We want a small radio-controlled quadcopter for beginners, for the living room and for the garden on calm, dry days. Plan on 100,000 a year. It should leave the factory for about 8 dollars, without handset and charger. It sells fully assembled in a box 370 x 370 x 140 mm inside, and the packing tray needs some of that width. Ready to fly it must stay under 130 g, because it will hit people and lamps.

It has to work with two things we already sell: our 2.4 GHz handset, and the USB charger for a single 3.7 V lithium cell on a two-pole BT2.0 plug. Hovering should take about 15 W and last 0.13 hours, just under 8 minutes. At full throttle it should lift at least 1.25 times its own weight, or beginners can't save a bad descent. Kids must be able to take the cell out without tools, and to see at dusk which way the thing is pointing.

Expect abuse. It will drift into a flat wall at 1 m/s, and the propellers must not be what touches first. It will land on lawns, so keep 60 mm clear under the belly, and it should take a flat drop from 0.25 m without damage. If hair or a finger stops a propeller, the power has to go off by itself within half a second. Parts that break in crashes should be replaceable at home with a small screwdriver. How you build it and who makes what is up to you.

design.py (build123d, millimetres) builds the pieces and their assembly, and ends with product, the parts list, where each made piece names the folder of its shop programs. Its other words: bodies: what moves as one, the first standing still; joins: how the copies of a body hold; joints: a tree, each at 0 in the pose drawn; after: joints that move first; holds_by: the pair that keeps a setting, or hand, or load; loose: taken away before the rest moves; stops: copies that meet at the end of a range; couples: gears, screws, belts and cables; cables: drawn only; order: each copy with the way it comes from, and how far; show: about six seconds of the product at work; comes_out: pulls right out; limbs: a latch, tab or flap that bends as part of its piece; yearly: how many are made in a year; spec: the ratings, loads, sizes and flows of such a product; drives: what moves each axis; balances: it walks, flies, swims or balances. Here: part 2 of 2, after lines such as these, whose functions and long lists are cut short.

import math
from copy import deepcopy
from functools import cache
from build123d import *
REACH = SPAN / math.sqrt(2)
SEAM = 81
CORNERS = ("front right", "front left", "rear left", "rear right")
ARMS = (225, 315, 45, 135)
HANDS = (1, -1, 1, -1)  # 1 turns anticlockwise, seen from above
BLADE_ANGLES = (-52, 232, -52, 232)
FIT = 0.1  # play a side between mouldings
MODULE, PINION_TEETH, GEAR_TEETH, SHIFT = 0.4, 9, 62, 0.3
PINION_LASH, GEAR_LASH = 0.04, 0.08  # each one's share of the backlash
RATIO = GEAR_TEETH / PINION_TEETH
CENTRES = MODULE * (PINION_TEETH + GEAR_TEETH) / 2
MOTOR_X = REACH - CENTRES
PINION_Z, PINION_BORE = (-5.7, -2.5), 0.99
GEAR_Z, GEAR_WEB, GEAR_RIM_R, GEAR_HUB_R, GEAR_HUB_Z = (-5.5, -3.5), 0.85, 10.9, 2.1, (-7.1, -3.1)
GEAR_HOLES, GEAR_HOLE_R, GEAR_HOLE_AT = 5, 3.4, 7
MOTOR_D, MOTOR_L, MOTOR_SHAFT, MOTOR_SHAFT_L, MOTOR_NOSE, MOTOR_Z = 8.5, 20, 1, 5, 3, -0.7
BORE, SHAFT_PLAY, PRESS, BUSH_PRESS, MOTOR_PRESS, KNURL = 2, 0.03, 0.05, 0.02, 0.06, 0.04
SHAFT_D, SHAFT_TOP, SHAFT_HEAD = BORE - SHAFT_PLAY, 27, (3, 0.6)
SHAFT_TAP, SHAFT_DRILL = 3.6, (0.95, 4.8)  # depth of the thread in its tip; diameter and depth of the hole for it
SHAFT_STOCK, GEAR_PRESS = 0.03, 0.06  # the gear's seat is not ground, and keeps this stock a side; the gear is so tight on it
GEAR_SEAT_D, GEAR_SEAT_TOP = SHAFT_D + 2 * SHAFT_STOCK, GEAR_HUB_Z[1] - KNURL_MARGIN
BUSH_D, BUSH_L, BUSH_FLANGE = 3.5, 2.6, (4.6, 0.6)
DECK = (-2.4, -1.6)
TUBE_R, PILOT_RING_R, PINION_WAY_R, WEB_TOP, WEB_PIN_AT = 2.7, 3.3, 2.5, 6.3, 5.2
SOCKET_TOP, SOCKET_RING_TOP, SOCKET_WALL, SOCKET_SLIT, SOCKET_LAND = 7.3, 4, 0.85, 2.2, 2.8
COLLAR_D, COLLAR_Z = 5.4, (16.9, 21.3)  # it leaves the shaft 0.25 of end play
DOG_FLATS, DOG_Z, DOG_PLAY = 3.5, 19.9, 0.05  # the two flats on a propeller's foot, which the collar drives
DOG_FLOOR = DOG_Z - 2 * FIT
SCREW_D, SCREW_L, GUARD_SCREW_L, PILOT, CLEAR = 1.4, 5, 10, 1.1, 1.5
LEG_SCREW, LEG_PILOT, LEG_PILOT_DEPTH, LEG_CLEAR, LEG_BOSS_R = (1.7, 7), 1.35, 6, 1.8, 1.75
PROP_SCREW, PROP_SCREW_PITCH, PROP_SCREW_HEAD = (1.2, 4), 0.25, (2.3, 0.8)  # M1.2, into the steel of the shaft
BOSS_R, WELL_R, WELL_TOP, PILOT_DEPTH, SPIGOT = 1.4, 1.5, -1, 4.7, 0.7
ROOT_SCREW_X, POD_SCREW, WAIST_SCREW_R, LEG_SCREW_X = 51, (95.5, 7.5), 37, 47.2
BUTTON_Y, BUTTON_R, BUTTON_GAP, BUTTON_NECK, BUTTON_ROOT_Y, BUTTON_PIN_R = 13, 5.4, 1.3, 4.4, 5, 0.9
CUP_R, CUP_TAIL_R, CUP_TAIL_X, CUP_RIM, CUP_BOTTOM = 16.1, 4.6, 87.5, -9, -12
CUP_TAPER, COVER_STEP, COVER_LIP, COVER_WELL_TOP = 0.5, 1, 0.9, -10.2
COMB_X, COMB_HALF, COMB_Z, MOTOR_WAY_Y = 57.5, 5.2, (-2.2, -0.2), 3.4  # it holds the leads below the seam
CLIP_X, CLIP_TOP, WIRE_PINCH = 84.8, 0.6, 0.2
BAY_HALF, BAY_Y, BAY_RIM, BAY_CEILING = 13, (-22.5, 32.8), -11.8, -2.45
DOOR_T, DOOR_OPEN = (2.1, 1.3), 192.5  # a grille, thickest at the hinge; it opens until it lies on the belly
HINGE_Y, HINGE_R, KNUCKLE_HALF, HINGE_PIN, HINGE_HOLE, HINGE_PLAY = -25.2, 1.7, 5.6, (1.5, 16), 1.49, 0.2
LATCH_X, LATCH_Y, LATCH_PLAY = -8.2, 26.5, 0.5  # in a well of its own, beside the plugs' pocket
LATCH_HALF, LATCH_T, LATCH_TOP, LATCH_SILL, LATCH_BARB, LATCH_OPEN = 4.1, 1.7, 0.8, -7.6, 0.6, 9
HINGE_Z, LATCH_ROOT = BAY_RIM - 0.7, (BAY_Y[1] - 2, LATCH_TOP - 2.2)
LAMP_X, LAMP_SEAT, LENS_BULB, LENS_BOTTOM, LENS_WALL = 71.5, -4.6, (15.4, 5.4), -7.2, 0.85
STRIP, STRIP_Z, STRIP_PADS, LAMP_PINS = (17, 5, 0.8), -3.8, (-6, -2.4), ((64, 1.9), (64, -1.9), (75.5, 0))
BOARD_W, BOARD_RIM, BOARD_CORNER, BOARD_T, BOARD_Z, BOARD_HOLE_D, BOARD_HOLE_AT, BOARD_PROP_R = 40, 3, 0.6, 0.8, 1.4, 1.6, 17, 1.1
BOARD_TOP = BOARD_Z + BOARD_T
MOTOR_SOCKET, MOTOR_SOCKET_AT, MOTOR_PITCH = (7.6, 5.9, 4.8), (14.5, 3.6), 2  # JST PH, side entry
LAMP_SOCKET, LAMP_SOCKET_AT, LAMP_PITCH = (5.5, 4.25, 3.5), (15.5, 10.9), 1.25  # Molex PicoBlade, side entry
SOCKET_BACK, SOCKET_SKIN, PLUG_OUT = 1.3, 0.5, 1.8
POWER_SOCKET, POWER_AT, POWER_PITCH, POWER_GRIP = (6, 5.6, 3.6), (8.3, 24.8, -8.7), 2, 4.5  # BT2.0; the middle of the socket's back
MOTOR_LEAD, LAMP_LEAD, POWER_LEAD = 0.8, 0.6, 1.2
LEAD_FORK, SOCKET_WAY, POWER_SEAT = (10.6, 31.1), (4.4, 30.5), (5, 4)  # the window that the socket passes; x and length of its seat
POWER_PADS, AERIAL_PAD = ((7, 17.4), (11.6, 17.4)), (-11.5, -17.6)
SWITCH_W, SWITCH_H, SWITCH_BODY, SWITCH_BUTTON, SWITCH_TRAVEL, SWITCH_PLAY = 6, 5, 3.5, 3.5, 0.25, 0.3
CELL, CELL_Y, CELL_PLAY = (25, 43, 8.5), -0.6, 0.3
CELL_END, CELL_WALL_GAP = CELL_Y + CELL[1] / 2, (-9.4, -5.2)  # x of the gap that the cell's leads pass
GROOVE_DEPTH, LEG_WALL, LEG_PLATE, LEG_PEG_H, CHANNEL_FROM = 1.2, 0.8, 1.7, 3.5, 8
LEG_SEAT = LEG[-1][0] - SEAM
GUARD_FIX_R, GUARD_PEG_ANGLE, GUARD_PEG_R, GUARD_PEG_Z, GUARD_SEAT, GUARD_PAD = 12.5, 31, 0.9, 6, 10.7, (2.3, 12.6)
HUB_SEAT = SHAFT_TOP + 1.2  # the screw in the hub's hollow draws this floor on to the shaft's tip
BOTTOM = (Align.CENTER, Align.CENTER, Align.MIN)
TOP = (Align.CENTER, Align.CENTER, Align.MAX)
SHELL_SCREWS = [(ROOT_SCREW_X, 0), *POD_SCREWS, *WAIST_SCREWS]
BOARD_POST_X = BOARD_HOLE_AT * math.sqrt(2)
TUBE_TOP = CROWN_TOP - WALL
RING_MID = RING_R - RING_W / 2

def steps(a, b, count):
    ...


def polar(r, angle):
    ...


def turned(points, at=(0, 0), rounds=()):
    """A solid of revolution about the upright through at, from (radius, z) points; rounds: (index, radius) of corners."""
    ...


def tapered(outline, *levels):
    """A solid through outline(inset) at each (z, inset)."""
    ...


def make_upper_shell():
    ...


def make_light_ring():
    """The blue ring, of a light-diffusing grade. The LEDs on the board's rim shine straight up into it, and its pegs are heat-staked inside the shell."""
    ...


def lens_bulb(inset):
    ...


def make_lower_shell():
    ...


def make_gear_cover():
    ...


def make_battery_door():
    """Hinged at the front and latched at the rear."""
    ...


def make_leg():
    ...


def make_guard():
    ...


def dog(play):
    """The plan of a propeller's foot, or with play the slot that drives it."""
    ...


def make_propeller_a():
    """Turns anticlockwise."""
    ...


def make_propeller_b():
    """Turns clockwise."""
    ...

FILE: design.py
# ---- The rotor drive, about the rotor's axis


def teeth(count, shift, lash):
    """The outline of a spur gear with a tooth on +x; the tips are stubbed to keep a land."""
    pitch, angle = MODULE * count / 2, math.radians(20)
    base, tip, root = pitch * math.cos(angle), pitch + MODULE * (0.9 + shift), pitch - MODULE * (1.25 - shift)
    involute = lambda r: math.tan(a := math.acos(min(base / r, 1))) - a
    thick = MODULE * (math.pi / 2 + 2 * shift * math.tan(angle)) - lash
    half = lambda r: math.degrees(thick / (2 * pitch) + involute(pitch) - involute(r))
    flank = [(r, half(r)) for r in steps(max(base, root), tip, 2)]
    with BuildSketch() as outline:
        with BuildLine():
            for a in steps(0, 360, count)[:-1]:
                for s in (1, -1):
                    ThreePointArc(*(polar(r, a + s * h) for r, h in flank))
                    if root < base:
                        Line(polar(root, a + s * half(root)), polar(base, a + s * half(base)))
                Line(polar(tip, a - half(tip)), polar(tip, a + half(tip)))
                Line(polar(root, a + half(root)), polar(root, a + 360 / count - half(root)))
        make_face()
    return outline.sketch


def bore(d, low, high):
    """A hole with a lead-in at each end."""
    lead = min(0.3, d / 5)
    return turned([(0, low), (d / 2 + lead, low), (d / 2, low + lead), (d / 2, high - lead), (d / 2 + lead, high), (0, high)])


def make_pinion():
    with BuildPart() as pinion:
        extrude(Pos(0, 0, PINION_Z[0]) * teeth(PINION_TEETH, SHIFT, PINION_LASH), PINION_Z[1] - PINION_Z[0], dir=(0, 0, 1))
        add(bore(PINION_BORE, *PINION_Z), mode=Mode.SUBTRACT)
    return pinion.part


def make_main_gear():
    with BuildPart() as gear:
        extrude(Pos(0, 0, GEAR_Z[0]) * teeth(GEAR_TEETH, -SHIFT, GEAR_LASH), GEAR_Z[1] - GEAR_Z[0], dir=(0, 0, 1))
        with Locations((0, 0, GEAR_Z[0] + GEAR_WEB)):
            Cylinder(GEAR_RIM_R, 2, align=BOTTOM, mode=Mode.SUBTRACT)
        with Locations((0, 0, GEAR_HUB_Z[0])):
            Cylinder(GEAR_HUB_R, GEAR_HUB_Z[1] - GEAR_HUB_Z[0], align=BOTTOM)
        with PolarLocations(GEAR_HOLE_AT, GEAR_HOLES):
            Hole(GEAR_HOLE_R)
        add(bore(GEAR_SEAT_D - GEAR_PRESS, *GEAR_HUB_Z), mode=Mode.SUBTRACT)
    return gear.part


def shaft_profile():
    """Headed at the foot, where the gear hangs on it; knurled under the gear and the collar."""
    r, (head, high), neck = SHAFT_D / 2, SHAFT_HEAD, GEAR_HUB_Z[0]
    seat = [(GEAR_SEAT_D / 2, neck + 0.2), (GEAR_SEAT_D / 2, GEAR_SEAT_TOP), (r, GEAR_SEAT_TOP)]
    return [(0, neck - high), (head / 2 - 0.2, neck - high), (head / 2, neck - high + 0.2), (head / 2, neck), (r + 0.2, neck), *seat, (r, SHAFT_TOP - 0.3), (r - 0.1, SHAFT_TOP), (0, SHAFT_TOP)]


def make_rotor_shaft():
    with BuildPart() as shaft:
        add(turned(shaft_profile()))
        with Locations((0, 0, SHAFT_TOP)):
            Hole(PROP_SCREW[0] / 2, SHAFT_TAP)
            Hole(SHAFT_DRILL[0] / 2, SHAFT_DRILL[1])
    return shaft.part


def make_collar():
    """Pressed on the upper knurl, it holds the shaft up; its slot drives the propeller."""
    (low, high), r, floor = COLLAR_Z, COLLAR_D / 2, DOG_FLOOR
    with BuildPart() as collar:
        add(turned([(0, low), (r - 0.6, low), (r - 0.04, low + 0.6), (r, floor), (r - 0.03, high), (0, high)]))
        add(tapered(dog, (floor, DOG_PLAY), (high - 0.3, DOG_PLAY), (high, DOG_PLAY + 0.2)), mode=Mode.SUBTRACT)
        add(bore(SHAFT_D - PRESS, low, floor), mode=Mode.SUBTRACT)
    return collar.part


def make_motor_holder():
    """One moulding carries motor and bushes, so that the mesh does not depend on the shells. Its glass-filled PP neither swells nor opens with the motor's heat."""
    socket, motor, seat = MOTOR_D / 2 + SOCKET_WALL, (-CENTRES, 0), (BUSH_D - BUSH_PRESS) / 2
    seat_l = BUSH_L - BUSH_FLANGE[1]
    with BuildPart() as holder:
        add(turned([(0, DECK[0]), (TUBE_R - 0.2, DECK[0]), (TUBE_R, DECK[0] + 0.2), (TUBE_R, DECK[1]), (TUBE_R + 0.9, DECK[1]), (TUBE_R + 0.9, MOTOR_Z), (TUBE_R + 0.16, MOTOR_Z), (TUBE_R, TUBE_TOP - 0.3), (TUBE_R - 0.3, TUBE_TOP), (0, TUBE_TOP)]))
        add(turned([(0, DECK[0]), (PILOT_RING_R - 0.2, DECK[0]), (PILOT_RING_R, DECK[0] + 0.2), (PILOT_RING_R, DECK[1]), (socket + 0.09, DECK[1]), (socket, SOCKET_TOP), (0, SOCKET_TOP)], motor))
        with BuildSketch(Plane.YZ):  # a web on a foot strip ties socket to tube
            Polygon((-2, DECK[1]), (2, DECK[1]), (2, MOTOR_Z - 0.1), (0.5, MOTOR_Z - 0.1), (0.4, WEB_TOP), (-0.4, WEB_TOP), (-0.5, MOTOR_Z - 0.1), (-2, MOTOR_Z - 0.1), align=None)
        extrude(amount=-CENTRES)
        r = (MOTOR_D - MOTOR_PRESS) / 2
        grip = [(r, MOTOR_Z), (r, MOTOR_Z + SOCKET_LAND), (r + 0.045, SOCKET_TOP - 0.4), (r + 0.3, SOCKET_TOP)]  # a straight land, then the least draft: it is tight over 6 of the can
        add(turned([(0, DECK[0]), (PINION_WAY_R, DECK[0]), (PINION_WAY_R, MOTOR_Z), *grip, (0, SOCKET_TOP)], motor), mode=Mode.SUBTRACT)
        ends = [[(0, z), (seat + 0.2, z), (seat, z + s * 0.2), (seat, z + s * (seat_l + 0.2))] for z, s in ((DECK[0], 1), (TUBE_TOP, -1))]
        add(turned([*ends[0], (seat - 0.08, (DECK[0] + TUBE_TOP) / 2), *ends[1][::-1]]), mode=Mode.SUBTRACT)
        with BuildSketch(Plane.YZ.offset(-CENTRES - 1)):  # the leads pass this slit; under it the socket is a closed ring
            with Locations((0, SOCKET_TOP + 1)):
                Trapezoid(SOCKET_SLIT + 0.4, SOCKET_TOP + 1 - SOCKET_RING_TOP, 88.5, rotation=180, align=(Align.CENTER, Align.MIN))
        extrude(amount=-socket, mode=Mode.SUBTRACT)
    return holder.part


# ---- Boards and lamps


def flight_outline():
    """A square that carries a rim by its corners; the rim lies under the light ring."""
    with BuildSketch() as gaps:
        Circle(RING_MID - BOARD_RIM / 2)
        Rectangle(BOARD_W, BOARD_W, mode=Mode.SUBTRACT)
        fillet([v for v in gaps.vertices() if abs(v.X * v.Y) > 1], BOARD_CORNER)
    with BuildSketch() as outline:
        Circle(RING_MID + BOARD_RIM / 2)
        add(gaps.sketch, mode=Mode.SUBTRACT)
    return outline.sketch


def make_flight_board():
    with BuildPart() as board:
        with BuildSketch():
            add(flight_outline())
            with GridLocations(2 * BOARD_HOLE_AT, 2 * BOARD_HOLE_AT, 2, 2):
                Circle(BOARD_HOLE_D / 2, mode=Mode.SUBTRACT)
        extrude(amount=BOARD_T)
    return board.part


def strip_outline():
    with BuildSketch() as outline:
        RectangleRounded(*STRIP[:2], 1)
    return outline.sketch


def make_lamp_strip():
    with BuildPart() as strip:
        extrude(strip_outline(), STRIP[2])
    return strip.part


def make_lens():
    """A clear trough; its rim rests in the arm and takes the lamp strip."""
    with BuildPart() as lens:
        add(tapered(lens_bulb, (LENS_BOTTOM, 0.15), (LAMP_SEAT, 0)))
        fillet(lens.edges().group_by(Axis.Z)[0], 1.3)
        with BuildSketch(Plane.XY.offset(LAMP_SEAT)):
            with Locations((LAMP_X, 0)):
                RectangleRounded(STRIP[0] + 2 * (LENS_WALL + FIT), STRIP[1] + 2 * (LENS_WALL + FIT), 1 + LENS_WALL)
        extrude(amount=STRIP_Z + STRIP[2] - 0.2 - LAMP_SEAT)
        with BuildSketch(Plane.XY.offset(STRIP_Z)):
            with Locations((LAMP_X, 0)):
                RectangleRounded(STRIP[0] + 2 * FIT, STRIP[1] + 2 * FIT, 1)
        extrude(amount=STRIP[2], mode=Mode.SUBTRACT)
        add(tapered(lens_bulb, (LENS_BOTTOM + LENS_WALL + 0.3, LENS_WALL + 0.1), (STRIP_Z, LENS_WALL)), mode=Mode.SUBTRACT)
    return lens.part


# ---- Bought parts


def make_motor_can():
    with BuildPart() as can:
        Cylinder(MOTOR_D / 2, MOTOR_L, align=TOP)
        fillet(can.edges().group_by(Axis.Z)[-1], 0.4)
        Cylinder(MOTOR_NOSE / 2, 0.5, align=BOTTOM)
        with Locations((0, 0, -MOTOR_L)):
            Cylinder(MOTOR_D / 2 - 0.5, 0.8, mode=Mode.SUBTRACT)  # the rear cap lies inside the rim
        with Locations((0, 0, 0.5)):
            Hole(MOTOR_SHAFT / 2 + 0.03, MOTOR_L - 1.5)
    return can.part


def knurl(d, low, high):
    """Straight ridges raised on a pin of diameter d."""
    with BuildPart() as ridges:
        with BuildSketch(Plane.XY.offset(low)):
            Polygon(*(polar(d / 2 + KNURL * (-1) ** k, 18 * k) for k in range(20)), align=None)
        extrude(amount=high - low)
    return ridges.part


def make_motor_shaft():
    with BuildPart() as shaft:
        with Locations((0, 0, MOTOR_SHAFT_L)):
            Cylinder(MOTOR_SHAFT / 2, MOTOR_SHAFT_L + MOTOR_L - 3, align=TOP)
        chamfer(shaft.edges().group_by(Axis.Z)[-1], 0.1)
        add(knurl(MOTOR_SHAFT, MOTOR_Z - PINION_Z[1], MOTOR_SHAFT_L - 0.4))
    return shaft.part


def make_bush():
    (flange, t), r = BUSH_FLANGE, BUSH_D / 2
    mouth = [(BORE / 2, t - 0.2), (BORE / 2 + 0.2, t), (flange / 2 - 0.2, t), (flange / 2, t - 0.2)]
    return turned([*mouth, (flange / 2, 0), (r, 0), (r, t - BUSH_L + 0.2), (r - 0.2, t - BUSH_L), (BORE / 2 + 0.2, t - BUSH_L), (BORE / 2, t - BUSH_L + 0.2)])


def cross_screw(d, length, tip, head):
    """A pan-head screw with a cross recess; tip: radius and length of its point; head: diameter and height."""
    r, high = head[0] / 2, head[1]
    with BuildPart() as screw:
        add(turned([(0, -length), (tip[0], -length), (d / 2, tip[1] - length), (d / 2, 0), (r, 0), (r, 0.5 * high), (0.68 * r, high), (0, high)]))
        with Locations((0, 0, high)):
            for a in (0, 90):
                Box(d, 0.22 * d, high, rotation=(0, 0, a), mode=Mode.SUBTRACT)
    return screw.part


def make_tapping_screw(d, length):
    return cross_screw(d, length, (0.1 * d, 0.8 * d), (1.9 * d, 0.83 * d))


def make_propeller_screw():
    return cross_screw(*PROP_SCREW, (0.45, 0.15), PROP_SCREW_HEAD)


def make_hinge_pin():
    with BuildPart() as pin:
        Cylinder(HINGE_PIN[0] / 2, HINGE_PIN[1], align=BOTTOM)
        chamfer(pin.edges().filter_by(GeomType.CIRCLE), 0.15)
        add(knurl(HINGE_PIN[0], HINGE_PIN[1] / 2 + KNUCKLE_HALF + HINGE_PLAY, HINGE_PIN[1] - 0.2))
    return pin.part


def make_cell():
    with BuildPart() as cell:
        Box(*CELL, align=TOP)
        fillet(cell.edges().filter_by(Axis.Y), 2)
        chamfer(cell.edges().group_by(Axis.Y)[0] + cell.edges().group_by(Axis.Y)[-1], 0.6)
    return cell.part


def plug_nose(size, grow):
    """The keyed nose of a plug that enters along -x, or with grow the mouth that grips it."""
    length, wide, high = size
    key = high / 2 + (0.1 if grow else -0.05)  # its slot is open to the top
    with BuildPart() as nose:
        with BuildSketch(Plane.YZ.offset(2)):
            with Locations((0, high / 2)):
                Rectangle(wide - 2 * (SOCKET_SKIN - grow), high - 2 * (SOCKET_SKIN - grow))
                Rectangle(1 + 2 * grow, key, align=(Align.CENTER, Align.MIN))
        extrude(amount=length - 2)
    return nose.part


def make_socket(size):
    with BuildPart() as socket:
        Box(*size, align=(Align.MIN, Align.CENTER, Align.MIN))
        add(plug_nose(size, -0.015), mode=Mode.SUBTRACT)
    return socket.part


def make_plug(size, grip=PLUG_OUT):
    with BuildPart() as plug:
        add(plug_nose(size, 0))
        with Locations((size[0], 0, size[2] / 2)):
            Box(grip, size[1] - 0.1, size[2] - 2 * SOCKET_SKIN, align=(Align.MIN, Align.CENTER, Align.CENTER))
    return plug.part


def make_switch_body():
    with BuildPart() as body:
        Box(SWITCH_W, SWITCH_W, SWITCH_BODY, align=BOTTOM)
        with GridLocations(SWITCH_W + 1.5, 4.5, 2, 2):
            Box(1.5, 0.7, 0.3, align=BOTTOM)
        with Locations((0, 0, SWITCH_BODY)):
            Hole(SWITCH_BUTTON / 2 + 0.1, 1.3)
    return body.part


def make_switch_button():
    with BuildPart() as button:
        with Locations((0, 0, SWITCH_H)):
            Cylinder(SWITCH_BUTTON / 2, SWITCH_H - SWITCH_BODY + 0.8, align=TOP)
        chamfer(button.edges().group_by(Axis.Z)[-1], 0.15)
    return button.part


# ---- Where everything sits

seam = Pos(0, 0, SEAM)
arms = [seam * Rot(0, 0, a) for a in ARMS]
pods = [arm * Pos(REACH, 0, 0) for arm in arms]
rotors = [pod * Rot(0, 0, blade_angle - a) for pod, a, blade_angle in zip(pods, ARMS, BLADE_ANGLES)]
flip = Rot(180, 0, 0)
motors = [arm * Pos(MOTOR_X, 0, MOTOR_Z) * flip for arm in arms]
strips = [arm * Pos(LAMP_X, 0, STRIP_Z + STRIP[2]) * flip for arm in arms]
SIDES = [(round(math.copysign(1, x)), round(math.copysign(1, y))) for x, y in (polar(1, a) for a in ARMS)]
motor_sockets, lamp_sockets = [[seam * Pos(sx * (x - SOCKET_BACK), sy * y, BOARD_TOP) * Rot(0, 0, 90 - 90 * sx) for sx, sy in SIDES] for x, y in (MOTOR_SOCKET_AT, LAMP_SOCKET_AT)]
power_socket = seam * Pos(POWER_AT) * Rot(-90, 0, 180) * Pos(0, 0, -POWER_SOCKET[2] / 2)
switch = seam * Pos(0, BUTTON_Y, BOARD_TOP)

if __name__ == "__main__":
    leg, guard, cover, lens, strip = make_leg(), make_guard(), make_gear_cover(), make_lens(), make_lamp_strip()
    holder, bush, can, motor_shaft, pinion = make_motor_holder(), make_bush(), make_motor_can(), make_motor_shaft(), make_pinion()
    gear, shaft, collar, prop_a, prop_b = make_main_gear(), make_rotor_shaft(), make_collar(), make_propeller_a(), make_propeller_b()
    screw, guard_screw, leg_screw, prop_screw = make_tapping_screw(SCREW_D, SCREW_L), make_tapping_screw(SCREW_D, GUARD_SCREW_L), make_tapping_screw(*LEG_SCREW), make_propeller_screw()
    can_b, motor_shaft_b = make_motor_can(), make_motor_shaft()
    motor_socket, motor_plug, lamp_socket, lamp_plug = make_socket(MOTOR_SOCKET), make_plug(MOTOR_SOCKET), make_socket(LAMP_SOCKET), make_plug(LAMP_SOCKET)
    assembly = Compound(children=[
        seam * make_lower_shell(),  # Lower shell-1
        seam * make_upper_shell(),  # Upper shell-1
        seam * make_light_ring(),  # Light ring-1
        seam * make_battery_door(),  # Battery door-1
        seam * Pos(-HINGE_PIN[1] / 2, HINGE_Y, HINGE_Z) * Rot(0, 90, 0) * make_hinge_pin(),  # Hinge pin-1
        *[arm * cover for arm in arms],  # Gear cover
        *[Rot(0, 0, a) * leg for a in ARMS],  # Leg
        *[pod * guard for pod in pods],  # Guard
        *[rotor * prop_a for rotor in rotors[0::2]],  # Propeller A
        *[rotor * prop_b for rotor in rotors[1::2]],  # Propeller B
        *[rotor * shaft for rotor in rotors],  # Rotor shaft
        *[rotor * collar for rotor in rotors],  # Collar
        *[pod * gear for pod in pods],  # Main gear
        *[pod * holder for pod in pods],  # Motor holder
        *[pod * end * bush for end in (Pos(0, 0, TUBE_TOP), Pos(0, 0, DECK[0]) * flip) for pod in pods],  # Bush
        *[motor * can for motor in motors[0::2]],  # Motor can A
        *[motor * can_b for motor in motors[1::2]],  # Motor can B
        *[motor * motor_shaft for motor in motors[0::2]],  # Motor shaft A
        *[motor * motor_shaft_b for motor in motors[1::2]],  # Motor shaft B
        *[arm * Pos(MOTOR_X, 0, 0) * Rot(0, 0, 180) * pinion for arm in arms],  # Pinion
        *[arm * lens for arm in arms],  # Lens
        *[place * strip for place in strips[:2]],  # Red lamp strip
        *[place * strip for place in strips[2:]],  # Green lamp strip
        seam * Pos(0, 0, BOARD_Z) * make_flight_board(),  # Flight board-1
        switch * make_switch_body(),  # Switch body-1
        switch * make_switch_button(),  # Switch button-1
        *[place * motor_socket for place in motor_sockets],  # Motor socket
        *[place * motor_plug for place in motor_sockets],  # Motor plug
        *[place * lamp_socket for place in lamp_sockets],  # Lamp socket
        *[place * lamp_plug for place in lamp_sockets],  # Lamp plug
        power_socket * make_socket(POWER_SOCKET),  # Battery socket-1
        power_socket * make_plug(POWER_SOCKET, POWER_GRIP),  # Battery plug-1
        seam * Pos(0, CELL_Y, BAY_RIM + CELL[2]) * make_cell(),  # Battery-1
        *[arm * Pos(*at, WELL_TOP) * flip * screw for at in SHELL_SCREWS[:4] for arm in arms],  # Shell screw
        *[arm * Pos(BOARD_POST_X, 0, BOARD_TOP) * screw for arm in arms],  # Board screw
        *[arm * Pos(CUP_TAIL_X, 0, COVER_WELL_TOP) * flip * screw for arm in arms],  # Cover screw
        *[arm * Pos(LEG_SCREW_X, 0, LEG_SEAT - LEG_PLATE) * flip * leg_screw for arm in arms],  # Leg screw
        *[pod * Pos(GUARD_FIX_R, 0, GUARD_SEAT) * guard_screw for pod in pods],  # Guard screw
        *[rotor * Pos(0, 0, HUB_SEAT) * prop_screw for rotor in rotors],  # Propeller screw
    ])

# ---- The product

UP, DOWN = [0, 0, 1], [0, 0, -1]
FOUR = (1, 2, 3, 4)
PROPS, CANS, ARMATURES = ([f"{name} {end}" for end in ("A-1", "B-1", "A-2", "B-2")] for name in ("Propeller", "Motor can", "Motor shaft"))
STRIPS = ("Red lamp strip-1", "Red lamp strip-2", "Green lamp strip-1", "Green lamp strip-2")
WHITE = "#f4f4f4 plastic"
# Motors are bought in two hands, named as seen on the shaft's end with plus on the white or red lead. Shaft down and through the spur stage, A turns its rotor anticlockwise.
MOTORS = {kind: f"coreless motor 8.5 x 20, {hand}, shaft 1 with knurled end, 3.7 V, 46000 rpm" for kind, hand in (("A", "CCW, white and black leads"), ("B", "CW, red and blue leads"))}
SWITCH = "tactile switch 6 x 6 x 5, surface mount, 2.6 N"
SCREW = {"bought": f"TAPPING {SCREW_D}x{SCREW_L}"}


def point(place, *p):
    return [round(v, 3) for v in (place * Pos(*p)).position]


def way(place, *v):
    return [round(b - a, 3) for a, b in zip(point(place, 0, 0, 0), point(place, *v))]


def copies(name, numbers=FOUR):
    return [f"{name}-{k}" for k in numbers]


def made(name, material, finish=WHITE, **more):
    return {name: {"folder": name.lower().replace(" ", "_"), "material": material, "finish": finish, **more}}


def put(names, side, travel):
    return {"put": names if isinstance(names, list) else [names], "from": side, "travel": travel}


def wire(d, colour, *stops):
    """stops: (place, point, direction), in the order in which the wire runs."""
    return {"d": d, "finish": f"{colour} pvc", "through": [["frame", point(place, *p), way(place, *v)] for place, p, v in stops]}


def motor_lead(k, pole):
    """From the plug, through comb and clip, up through the socket's slit and the turret, over into the motor's rear cap. Pole 1 is VBAT."""
    arm, (sx, sy) = arms[k], SIDES[k]
    side, y, rear, low = -sx * sy, pole * MOTOR_LEAD / 2, MOTOR_Z + MOTOR_L, COMB_Z[0] + 0.7
    can_x, ring_x = MOTOR_X - MOTOR_D / 2 - 0.55, MOTOR_X - MOTOR_D / 2 - SOCKET_WALL - 0.6
    colour = {1: ("white", "black"), -1: ("red", "blue")}[HANDS[k]][pole < 0]
    return wire(MOTOR_LEAD, colour,
                (motor_sockets[k], (MOTOR_SOCKET[0] + PLUG_OUT, pole * MOTOR_PITCH / 2, MOTOR_SOCKET[2] / 2), (1, 0, 0)),
                (motor_sockets[k], (MOTOR_SOCKET[0] + PLUG_OUT + 4.6, y - side * 0.2, 1.1), (1, 0, -0.35)),  # low over the board's rim, out of the LEDs' light
                (arm, (32, side * 14.5 + y, -1.2), (1, -side * 0.5, -0.1)), (arm, (ROOT_SCREW_X, side * 4.8 + y, low), (1, -side * 0.3, 0)),
                (arm, (COMB_X, side * MOTOR_WAY_Y + y, low), (1, 0, 0)), (arm, (LAMP_PINS[0][0], side * (MOTOR_WAY_Y + 0.3) + y, low), (1, 0, 0)),
                (arm, (LAMP_PINS[-1][0], side * 2.2 + y, low), (1, -side * 0.25, 0)), (arm, (CLIP_X - 0.4, y, DECK[1] + 0.6), (1, 0, 0)),
                (arm, (ring_x, y, 2.2), UP), (arm, (ring_x, y, SOCKET_RING_TOP), UP), (arm, (can_x, y, SOCKET_RING_TOP + 3.7), UP),
                (arm, (can_x, y, rear - 0.4), UP), (arm, (can_x + 2.5, 2 * y, rear + 2.2), (1, pole * 0.25, 0)), (arm, (can_x + 5, 3 * y, rear - 0.4), DOWN))


def lamp_lead(k, pole):
    arm, (sx, sy) = arms[k], SIDES[k]
    side, y, pad = -sx * sy, pole * LAMP_LEAD / 2, LAMP_X + STRIP_PADS[pole > 0]
    return wire(LAMP_LEAD, "yellow" if pole > 0 else "grey",
                (lamp_sockets[k], (LAMP_SOCKET[0] + PLUG_OUT, pole * LAMP_PITCH / 2, LAMP_SOCKET[2] / 2), (1, 0, 0)),
                (lamp_sockets[k], (LAMP_SOCKET[0] + PLUG_OUT + 5, y, LAMP_SOCKET[2] / 2 - 0.5), (1, 0, -0.3)),
                (arm, (35, side * 10.5 + y, -1.2), (1, -side * 0.5, -0.1)), (arm, (ROOT_SCREW_X, side * 3.2 + y, -1), (1, -side * 0.3, 0)),
                (arm, (COMB_X, y, COMB_Z[0] + 0.9), (1, 0, 0)), (arm, (pad - 2.4, y + 0.4 * (pole > 0), -0.6), (1, 0, 0)), (arm, (pad, 0, STRIP_Z + STRIP[2]), DOWN))


def power_leads(pole):
    """The cell's lead to its plug, and the board's to the socket. The board's takes a turn round the seat, so that the pair comes 30 clear of the bay to be parted."""
    (back, y, z), (pad_x, pad_y), bend = POWER_AT, POWER_PADS[pole > 0], 3 * POWER_LEAD
    low, tail, (fork_x, fork_y) = z - pole * POWER_PITCH / 2, back - POWER_SOCKET[0] - POWER_GRIP, LEAD_FORK
    cell_x, turn_x, rear, fork_x = sum(CELL_WALL_GAP) / 2, tail + bend + 0.4, y + 2 * bend, fork_x + pole * POWER_LEAD / 2
    level = [height - pole * (POWER_LEAD + 0.1) / 2 for height in (z, z + 0.4, z + 1.8, z + 3.2, z + 4.3)]
    cell_lead = [((cell_x, CELL_END, low), (0, 1, 0)), ((cell_x + bend, y - 0.2, low), (1, 0, 0)), ((tail, y - 0.2, low), (1, 0, 0))]
    board_lead = [((back, y, low), (1, 0, 0)), ((back + bend, y + bend, level[0]), (0, 1, 0)), ((back, rear, level[1]), (-1, 0, 0.15)), ((turn_x, rear, level[2]), (-1, 0, 0.25)),
                  ((turn_x - bend, y + bend, level[3]), (0, -1, 0.25)), ((turn_x, y, level[4]), (1, 0, 0)), ((fork_x - bend, y, level[4]), (1, 0, -0.1)),
                  ((fork_x, y + bend, z + 4), (0, 1, 0.25)), ((fork_x, fork_y, -1.2), UP), ((fork_x, fork_y, BOARD_Z), UP),
                  (((fork_x + pad_x) / 2, (fork_y + pad_y) / 2 - 1, 6.8), (pad_x - fork_x, pad_y - fork_y, 0)), ((pad_x, pad_y, BOARD_TOP), DOWN)]
    return [wire(POWER_LEAD, "red" if pole > 0 else "black", *((seam, *stop) for stop in lead)) for lead in (cell_lead, board_lead)]


def drive_steps(k):
    """The holder goes on the deck; the shaft comes up through it and takes its collar at once, so that nothing is left loose."""
    motor = [{"put": [CANS[k - 1], ARMATURES[k - 1]]}, put(f"Pinion-{k}", DOWN, 6)]
    drive = [{"put": [f"Motor holder-{k}"]}, put(f"Bush-{k}", UP, 5), put(f"Bush-{k + 4}", DOWN, 5), {"group": f"motor {k}", "steps": motor}, put(f"@motor {k}", UP, 20)]
    shaft = [{"put": [f"Rotor shaft-{k}"]}, put(f"Main gear-{k}", UP, 40)]
    return [{"group": f"drive {k}", "steps": drive}, put(f"@drive {k}", UP, 12), {"group": f"shaft {k}", "steps": shaft}, put(f"@shaft {k}", DOWN, 45), put(f"Collar-{k}", UP, 16)]


def spin(turns):
    return {f"{corner} rotor": 360 * n for corner, n in zip(CORNERS, turns)}


product = {
    "name": "Toy quadcopter",
    "yearly": 100000,
    "pieces": {
        **made("Upper shell", "PP"), **made("Lower shell", "PP"), **made("Gear cover", "PP"), **made("Battery door", "PP"),
        **made("Leg", "PP"), **made("Guard", "PP"), **made("Propeller A", "PP"), **made("Propeller B", "PP"),
        **made("Light ring", "PC", "#1f5fd6 plastic", set=True), **made("Lens", "PS", "clear"),
        **made("Motor holder", "PP-GF30"), **made("Main gear", "acetal (POM)"), **made("Pinion", "PA6", "#e8a33d plastic"), **made("Collar", "acetal (POM)"),
        **made("Rotor shaft", "stainless steel 304", "stainless steel"),
        **made("Flight board", "FR4", "red"), **made("Red lamp strip", "FR4", "white"), **made("Green lamp strip", "FR4", "white"),
        **{f"Motor can {kind}": {"bought": motor, "material": "steel, nickel plated", "finish": "nickel", "grams": 5.47} for kind, motor in MOTORS.items()},
        **{f"Motor shaft {kind}": {"bought": motor, "material": "stainless steel", "finish": "steel", "grams": 0.18} for kind, motor in MOTORS.items()},
        "Bush": {"bought": "oil-filled flanged sintered bush 2 x 3.5 x 2.6, flange 4.6 x 0.6", "material": "sintered bronze", "finish": "bronze", "grams": 0.14},
        "Battery": {"bought": "lithium polymer pouch cell 852540, 3.7 V, 550 mAh, 25C, 43 long with its 10 A protection board and thermistor", "material": "foil pouch, lithium polymer", "finish": "silver foil", "grams": 15},
        "Battery plug": {"bought": "BT2.0 battery plug, 2 poles, keyed, 9 A", "material": "PA6", "finish": "white plastic", "grams": 0.15},
        "Battery socket": {"bought": "BT2.0 battery socket, 2 poles, keyed, 9 A", "material": "PA6", "finish": "white plastic", "grams": 0.15},
        "Motor socket": {"bought": "JST PH socket S2B-PH-K, 2 poles, side entry, 2 A", "material": "PA6", "finish": "ivory plastic", "grams": 0.15},
        "Motor plug": {"bought": "JST PH plug PHR-2, 2 poles, keyed, 2 A", "material": "PA6", "finish": "white plastic", "grams": 0.1},
        "Lamp socket": {"bought": "Molex PicoBlade socket 53048-0210, 2 poles, side entry, 1 A", "material": "PA6", "finish": "ivory plastic", "grams": 0.06},
        "Lamp plug": {"bought": "Molex PicoBlade plug 51021-0200, 2 poles, keyed, 1 A", "material": "PA6", "finish": "white plastic", "grams": 0.04},
        "Switch body": {"bought": SWITCH, "material": "PA6", "finish": "black plastic", "grams": 0.25},
        "Switch button": {"bought": SWITCH, "material": "acetal (POM)", "finish": "grey plastic", "grams": 0.034},
        "Hinge pin": {"bought": f"hinge pin {HINGE_PIN[0]} x {HINGE_PIN[1]} with one end knurled", "material": "steel, nickel plated", "finish": "nickel", "grams": 0.22},
        **{f"{name} screw": SCREW for name in ("Shell", "Board", "Cover")},
        "Guard screw": {"bought": f"TAPPING {SCREW_D}x{GUARD_SCREW_L}"},
        "Leg screw": {"bought": f"TAPPING {LEG_SCREW[0]}x{LEG_SCREW[1]}"},
        "Propeller screw": {"bought": f"pan-head machine screw M{PROP_SCREW[0]} x {PROP_SCREW[1]}, cross recess, with nylon locking patch", "material": "steel, zinc plated", "finish": "zinc steel", "grams": 0.055,
                            "threads": [{"male": True, "d": PROP_SCREW[0], "pitch": PROP_SCREW_PITCH, "from": [0, 0, 0], "to": [0, 0, -PROP_SCREW[1]]}]},
    },
    "bodies": {
        "frame": ["Lower shell-1"],
        **{f"rotor {k}": [PROPS[k - 1], *(f"{name}-{k}" for name in ("Rotor shaft", "Main gear", "Collar", "Propeller screw"))] for k in FOUR},
        **{f"armature {k}": [ARMATURES[k - 1], f"Pinion-{k}"] for k in FOUR},
        "door": ["Battery door-1"],
        "cell": ["Battery-1"],
        "key": ["Switch button-1"],
    },
    "joins": [
        ["Light ring-1", "Upper shell-1", "stake"], ["Hinge pin-1", "Lower shell-1", "press"],
        *[[a, b, "press"] for k, can, armature in zip(FOUR, CANS, ARMATURES) for a, b in ((can, f"Motor holder-{k}"), (f"Pinion-{k}", armature))],
        *[[f"{name}-{k}", f"Rotor shaft-{k}", "press"] for k in FOUR for name in ("Main gear", "Collar")],
        *[[f"Bush-{k + end}", f"Motor holder-{k}", "press"] for k in FOUR for end in (0, 4)],  # their flanges are caught between gear and collar
        # Plugs hold by the friction of their contacts and come apart by hand; contacts and solder pins are not drawn
        *[[f"{name} plug-{k}", f"{name} socket-{k}", "press"] for name, numbers in (("Motor", FOUR), ("Lamp", FOUR), ("Battery", [1])) for k in numbers],
        *[[name, "Flight board-1", "solder"] for name in (*copies("Motor socket"), *copies("Lamp socket"), "Switch body-1")],
    ],

    "joints": [
        *[{"name": f"{corner} rotor", "type": "hinge", "on": "frame", "moves": f"rotor {k}", "at": point(pod, 0, 0, TUBE_TOP / 2), "axis": [0, 0, hand]} for k, corner, pod, hand in zip(FOUR, CORNERS, pods, HANDS)],
        *[{"name": f"{corner} motor", "type": "hinge", "on": "frame", "moves": f"armature {k}", "at": point(motor, 0, 0, 0), "axis": [0, 0, hand]} for k, corner, motor, hand in zip(FOUR, CORNERS, motors, HANDS)],
        {"name": "door", "type": "hinge", "on": "frame", "moves": "door", "at": point(seam, 0, HINGE_Y, HINGE_Z), "axis": [-1, 0, 0], "range": [0, DOOR_OPEN], "after": {"latch": LATCH_OPEN}, "holds_by": ["Battery door-1", "Lower shell-1"]},
        # The cell lies free in its bay, shut in by the door; finger and thumb take it out by the notches for every charge
        {"name": "cell", "type": "slide", "on": "frame", "moves": "cell", "at": point(seam, 0, CELL_Y, BAY_RIM + CELL[2] / 2), "axis": DOWN, "range": [0, 2 * CELL[2]], "loose": True, "comes_out": True,
         "after": {"latch": LATCH_OPEN, "door": DOOR_OPEN}},
        # The shell's tongue bends 0.55 to press this, until the finger lands on the dome round it; the tongue is drawn rigid
        {"name": "switch", "type": "slide", "on": "frame", "moves": "key", "at": point(switch, 0, 0, SWITCH_H), "axis": DOWN, "range": [0, SWITCH_TRAVEL]},
    ],
    "limbs": [
        {"name": "latch", "of": "Battery door-1", "box": [[LATCH_X - LATCH_HALF - 0.5, LATCH_ROOT[0] - LATCH_T, BAY_RIM - 3], [LATCH_X + LATCH_HALF + 0.5, BAY_Y[1] + 1, LATCH_ROOT[1]]], "at": point(seam, LATCH_X, *LATCH_ROOT), "axis": [-1, 0, 0], "range": [0, LATCH_OPEN]},
    ],
    "stops": [{"joint": "door", "at": at, "between": ["Battery door-1", "Lower shell-1"]} for at in (0, DOOR_OPEN)],
    "couples": [{"follows": f"{corner} motor", "drive": f"{corner} rotor", "ratio": -RATIO, "between": [f"Pinion-{k}", f"Main gear-{k}"]} for k, corner in zip(FOUR, CORNERS)],
    # A motor gives 0.77 mN m an ampere; through 6.9 to 1 at 90%, less its own friction, that is 5 mN m at 1.2 A and 8.5 mN m at 2 A.
    # The craft hovers at 3,600 rpm and 4.8 mN m a rotor; at full throttle, 4,350 rpm and 1.7 A a motor, the four lift nearly 1.5 times its weight.
    "drives": [{"joint": f"{corner} rotor", "by": [CANS[k - 1], ARMATURES[k - 1]], "rated": 0.005, "peak": 0.0085, "speed": 24000, "brake": False} for k, corner in zip(FOUR, CORNERS)],
    "balances": True,
    # VBAT, 3.7 V (3.3 to 4.2), 4 A in hover and 8.2 A at most: cell, BT2.0 plug and socket, two 22 AWG leads, J1 of the flight board.
    # +3V0, 60 mA: regulator U4, for controller U1, radio U2 with its wire aerial, and motion sensor U3.
    # Each motor: VBAT and a low-side MOSFET (Q1 to Q4) with flywheel diode and 15 milliohm shunt (R15 to R18), socket J2 to J5, two leads through its arm.
    # A stopped motor (0.74 ohm) would take 5 A. U1 reads each shunt in every pulse, narrows the pulse to hold 2 A, and cuts all four when one is stopped for 0.3 s.
    # Each lamp strip, 20 mA: VBAT and Q5, socket J6 to J9, two leads through its arm. Q5 also lights the ring's 20 LEDs on the board's rim, 3 mA each.
    # The top button presses SW1, which toggles the latch U5 and with it U4. Without +3V0 resistors hold every gate low, whatever U1 was doing, and the cell gives under 10 uA.
    # Pulling the battery plug isolates everything. No brakes or encoders.
    # U1 takes its flight program through the test pads; that program and the handset are left out
    "cables": [
        *[lead(k, pole) for lead in (motor_lead, lamp_lead) for k in range(4) for pole in (1, -1)],
        *power_leads(1), *power_leads(-1),
        wire(0.7, "white", (seam, (*AERIAL_PAD, BOARD_TOP), UP), (seam, (AERIAL_PAD[0], AERIAL_PAD[1] - 3, BOARD_TOP + 3), (0, -1, 0)), (seam, (AERIAL_PAD[0] + 8, -30, BOARD_TOP + 2), (1, 0, 0)), (seam, (AERIAL_PAD[0] + 21, -30, BOARD_TOP + 2), (1, 0, 0))),  # the aerial, a quarter wave with a free end
    ],
    "order": [
        {"put": ["Lower shell-1"]},
        put(copies("Lens"), UP, 10), put(list(STRIPS), UP, 10),
        *[step for k in FOUR for step in drive_steps(k)],
        {"group": "board", "steps": [{"put": ["Flight board-1"]}, put(copies("Motor socket") + copies("Lamp socket"), UP, 5), put(["Switch body-1", "Switch button-1"], UP, 5)]},
        put("@board", UP, 10), put(copies("Board screw"), UP, 8),
        *[put([f"{name} plug-{k}" for name in ("Motor", "Lamp") for k in FOUR if SIDES[k - 1][0] == sx], [sx, 0, 0], 7) for sx in (1, -1)],
        {"group": "top", "steps": [{"put": ["Upper shell-1"]}, put("Light ring-1", UP, 6)]},
        put("@top", UP, 35), put(copies("Shell screw", range(1, 17)), DOWN, 18),
        put(copies("Guard"), UP, 12), put(copies("Guard screw"), UP, 14),
        put(copies("Gear cover"), DOWN, 6), put(copies("Cover screw"), DOWN, 10), put(PROPS, UP, 14), put(copies("Propeller screw"), UP, 18),
        put(copies("Leg"), DOWN, 8), put(copies("Leg screw"), DOWN, 12),
        # The socket comes with the board, on its leads, which are pushed into their fork; it is listed where it is plugged
        {"group": "pair", "steps": [{"put": ["Battery socket-1"]}, put("Battery plug-1", [-1, 0, 0], 6)]},
        put("Battery-1", DOWN, 12), put("@pair", DOWN, 12), put("Battery door-1", DOWN, 18), put("Hinge pin-1", [1, 0, 0], HINGE_PIN[1] + 1),
    ],
    "show": [
        {"light": True, "seconds": 0.5},
        {"move": spin((1, 1, 1, 1)), "seconds": 1.5},  # spin up
        {"move": spin((5, 5, 5, 5)), "seconds": 1.5, "steady": True},  # climb
        {"move": spin((8, 8, 10, 10)), "seconds": 1.5, "steady": True},  # forward: the rear pair runs faster
        {"move": spin((13, 11, 15, 13)), "seconds": 1.5, "steady": True},  # yaw: one diagonal runs faster
    ],
    "spec": {"size": [330, 330, None], "grams": 105, "volts": 3.7, "watts": 15, "run_hours": 0.13},
}
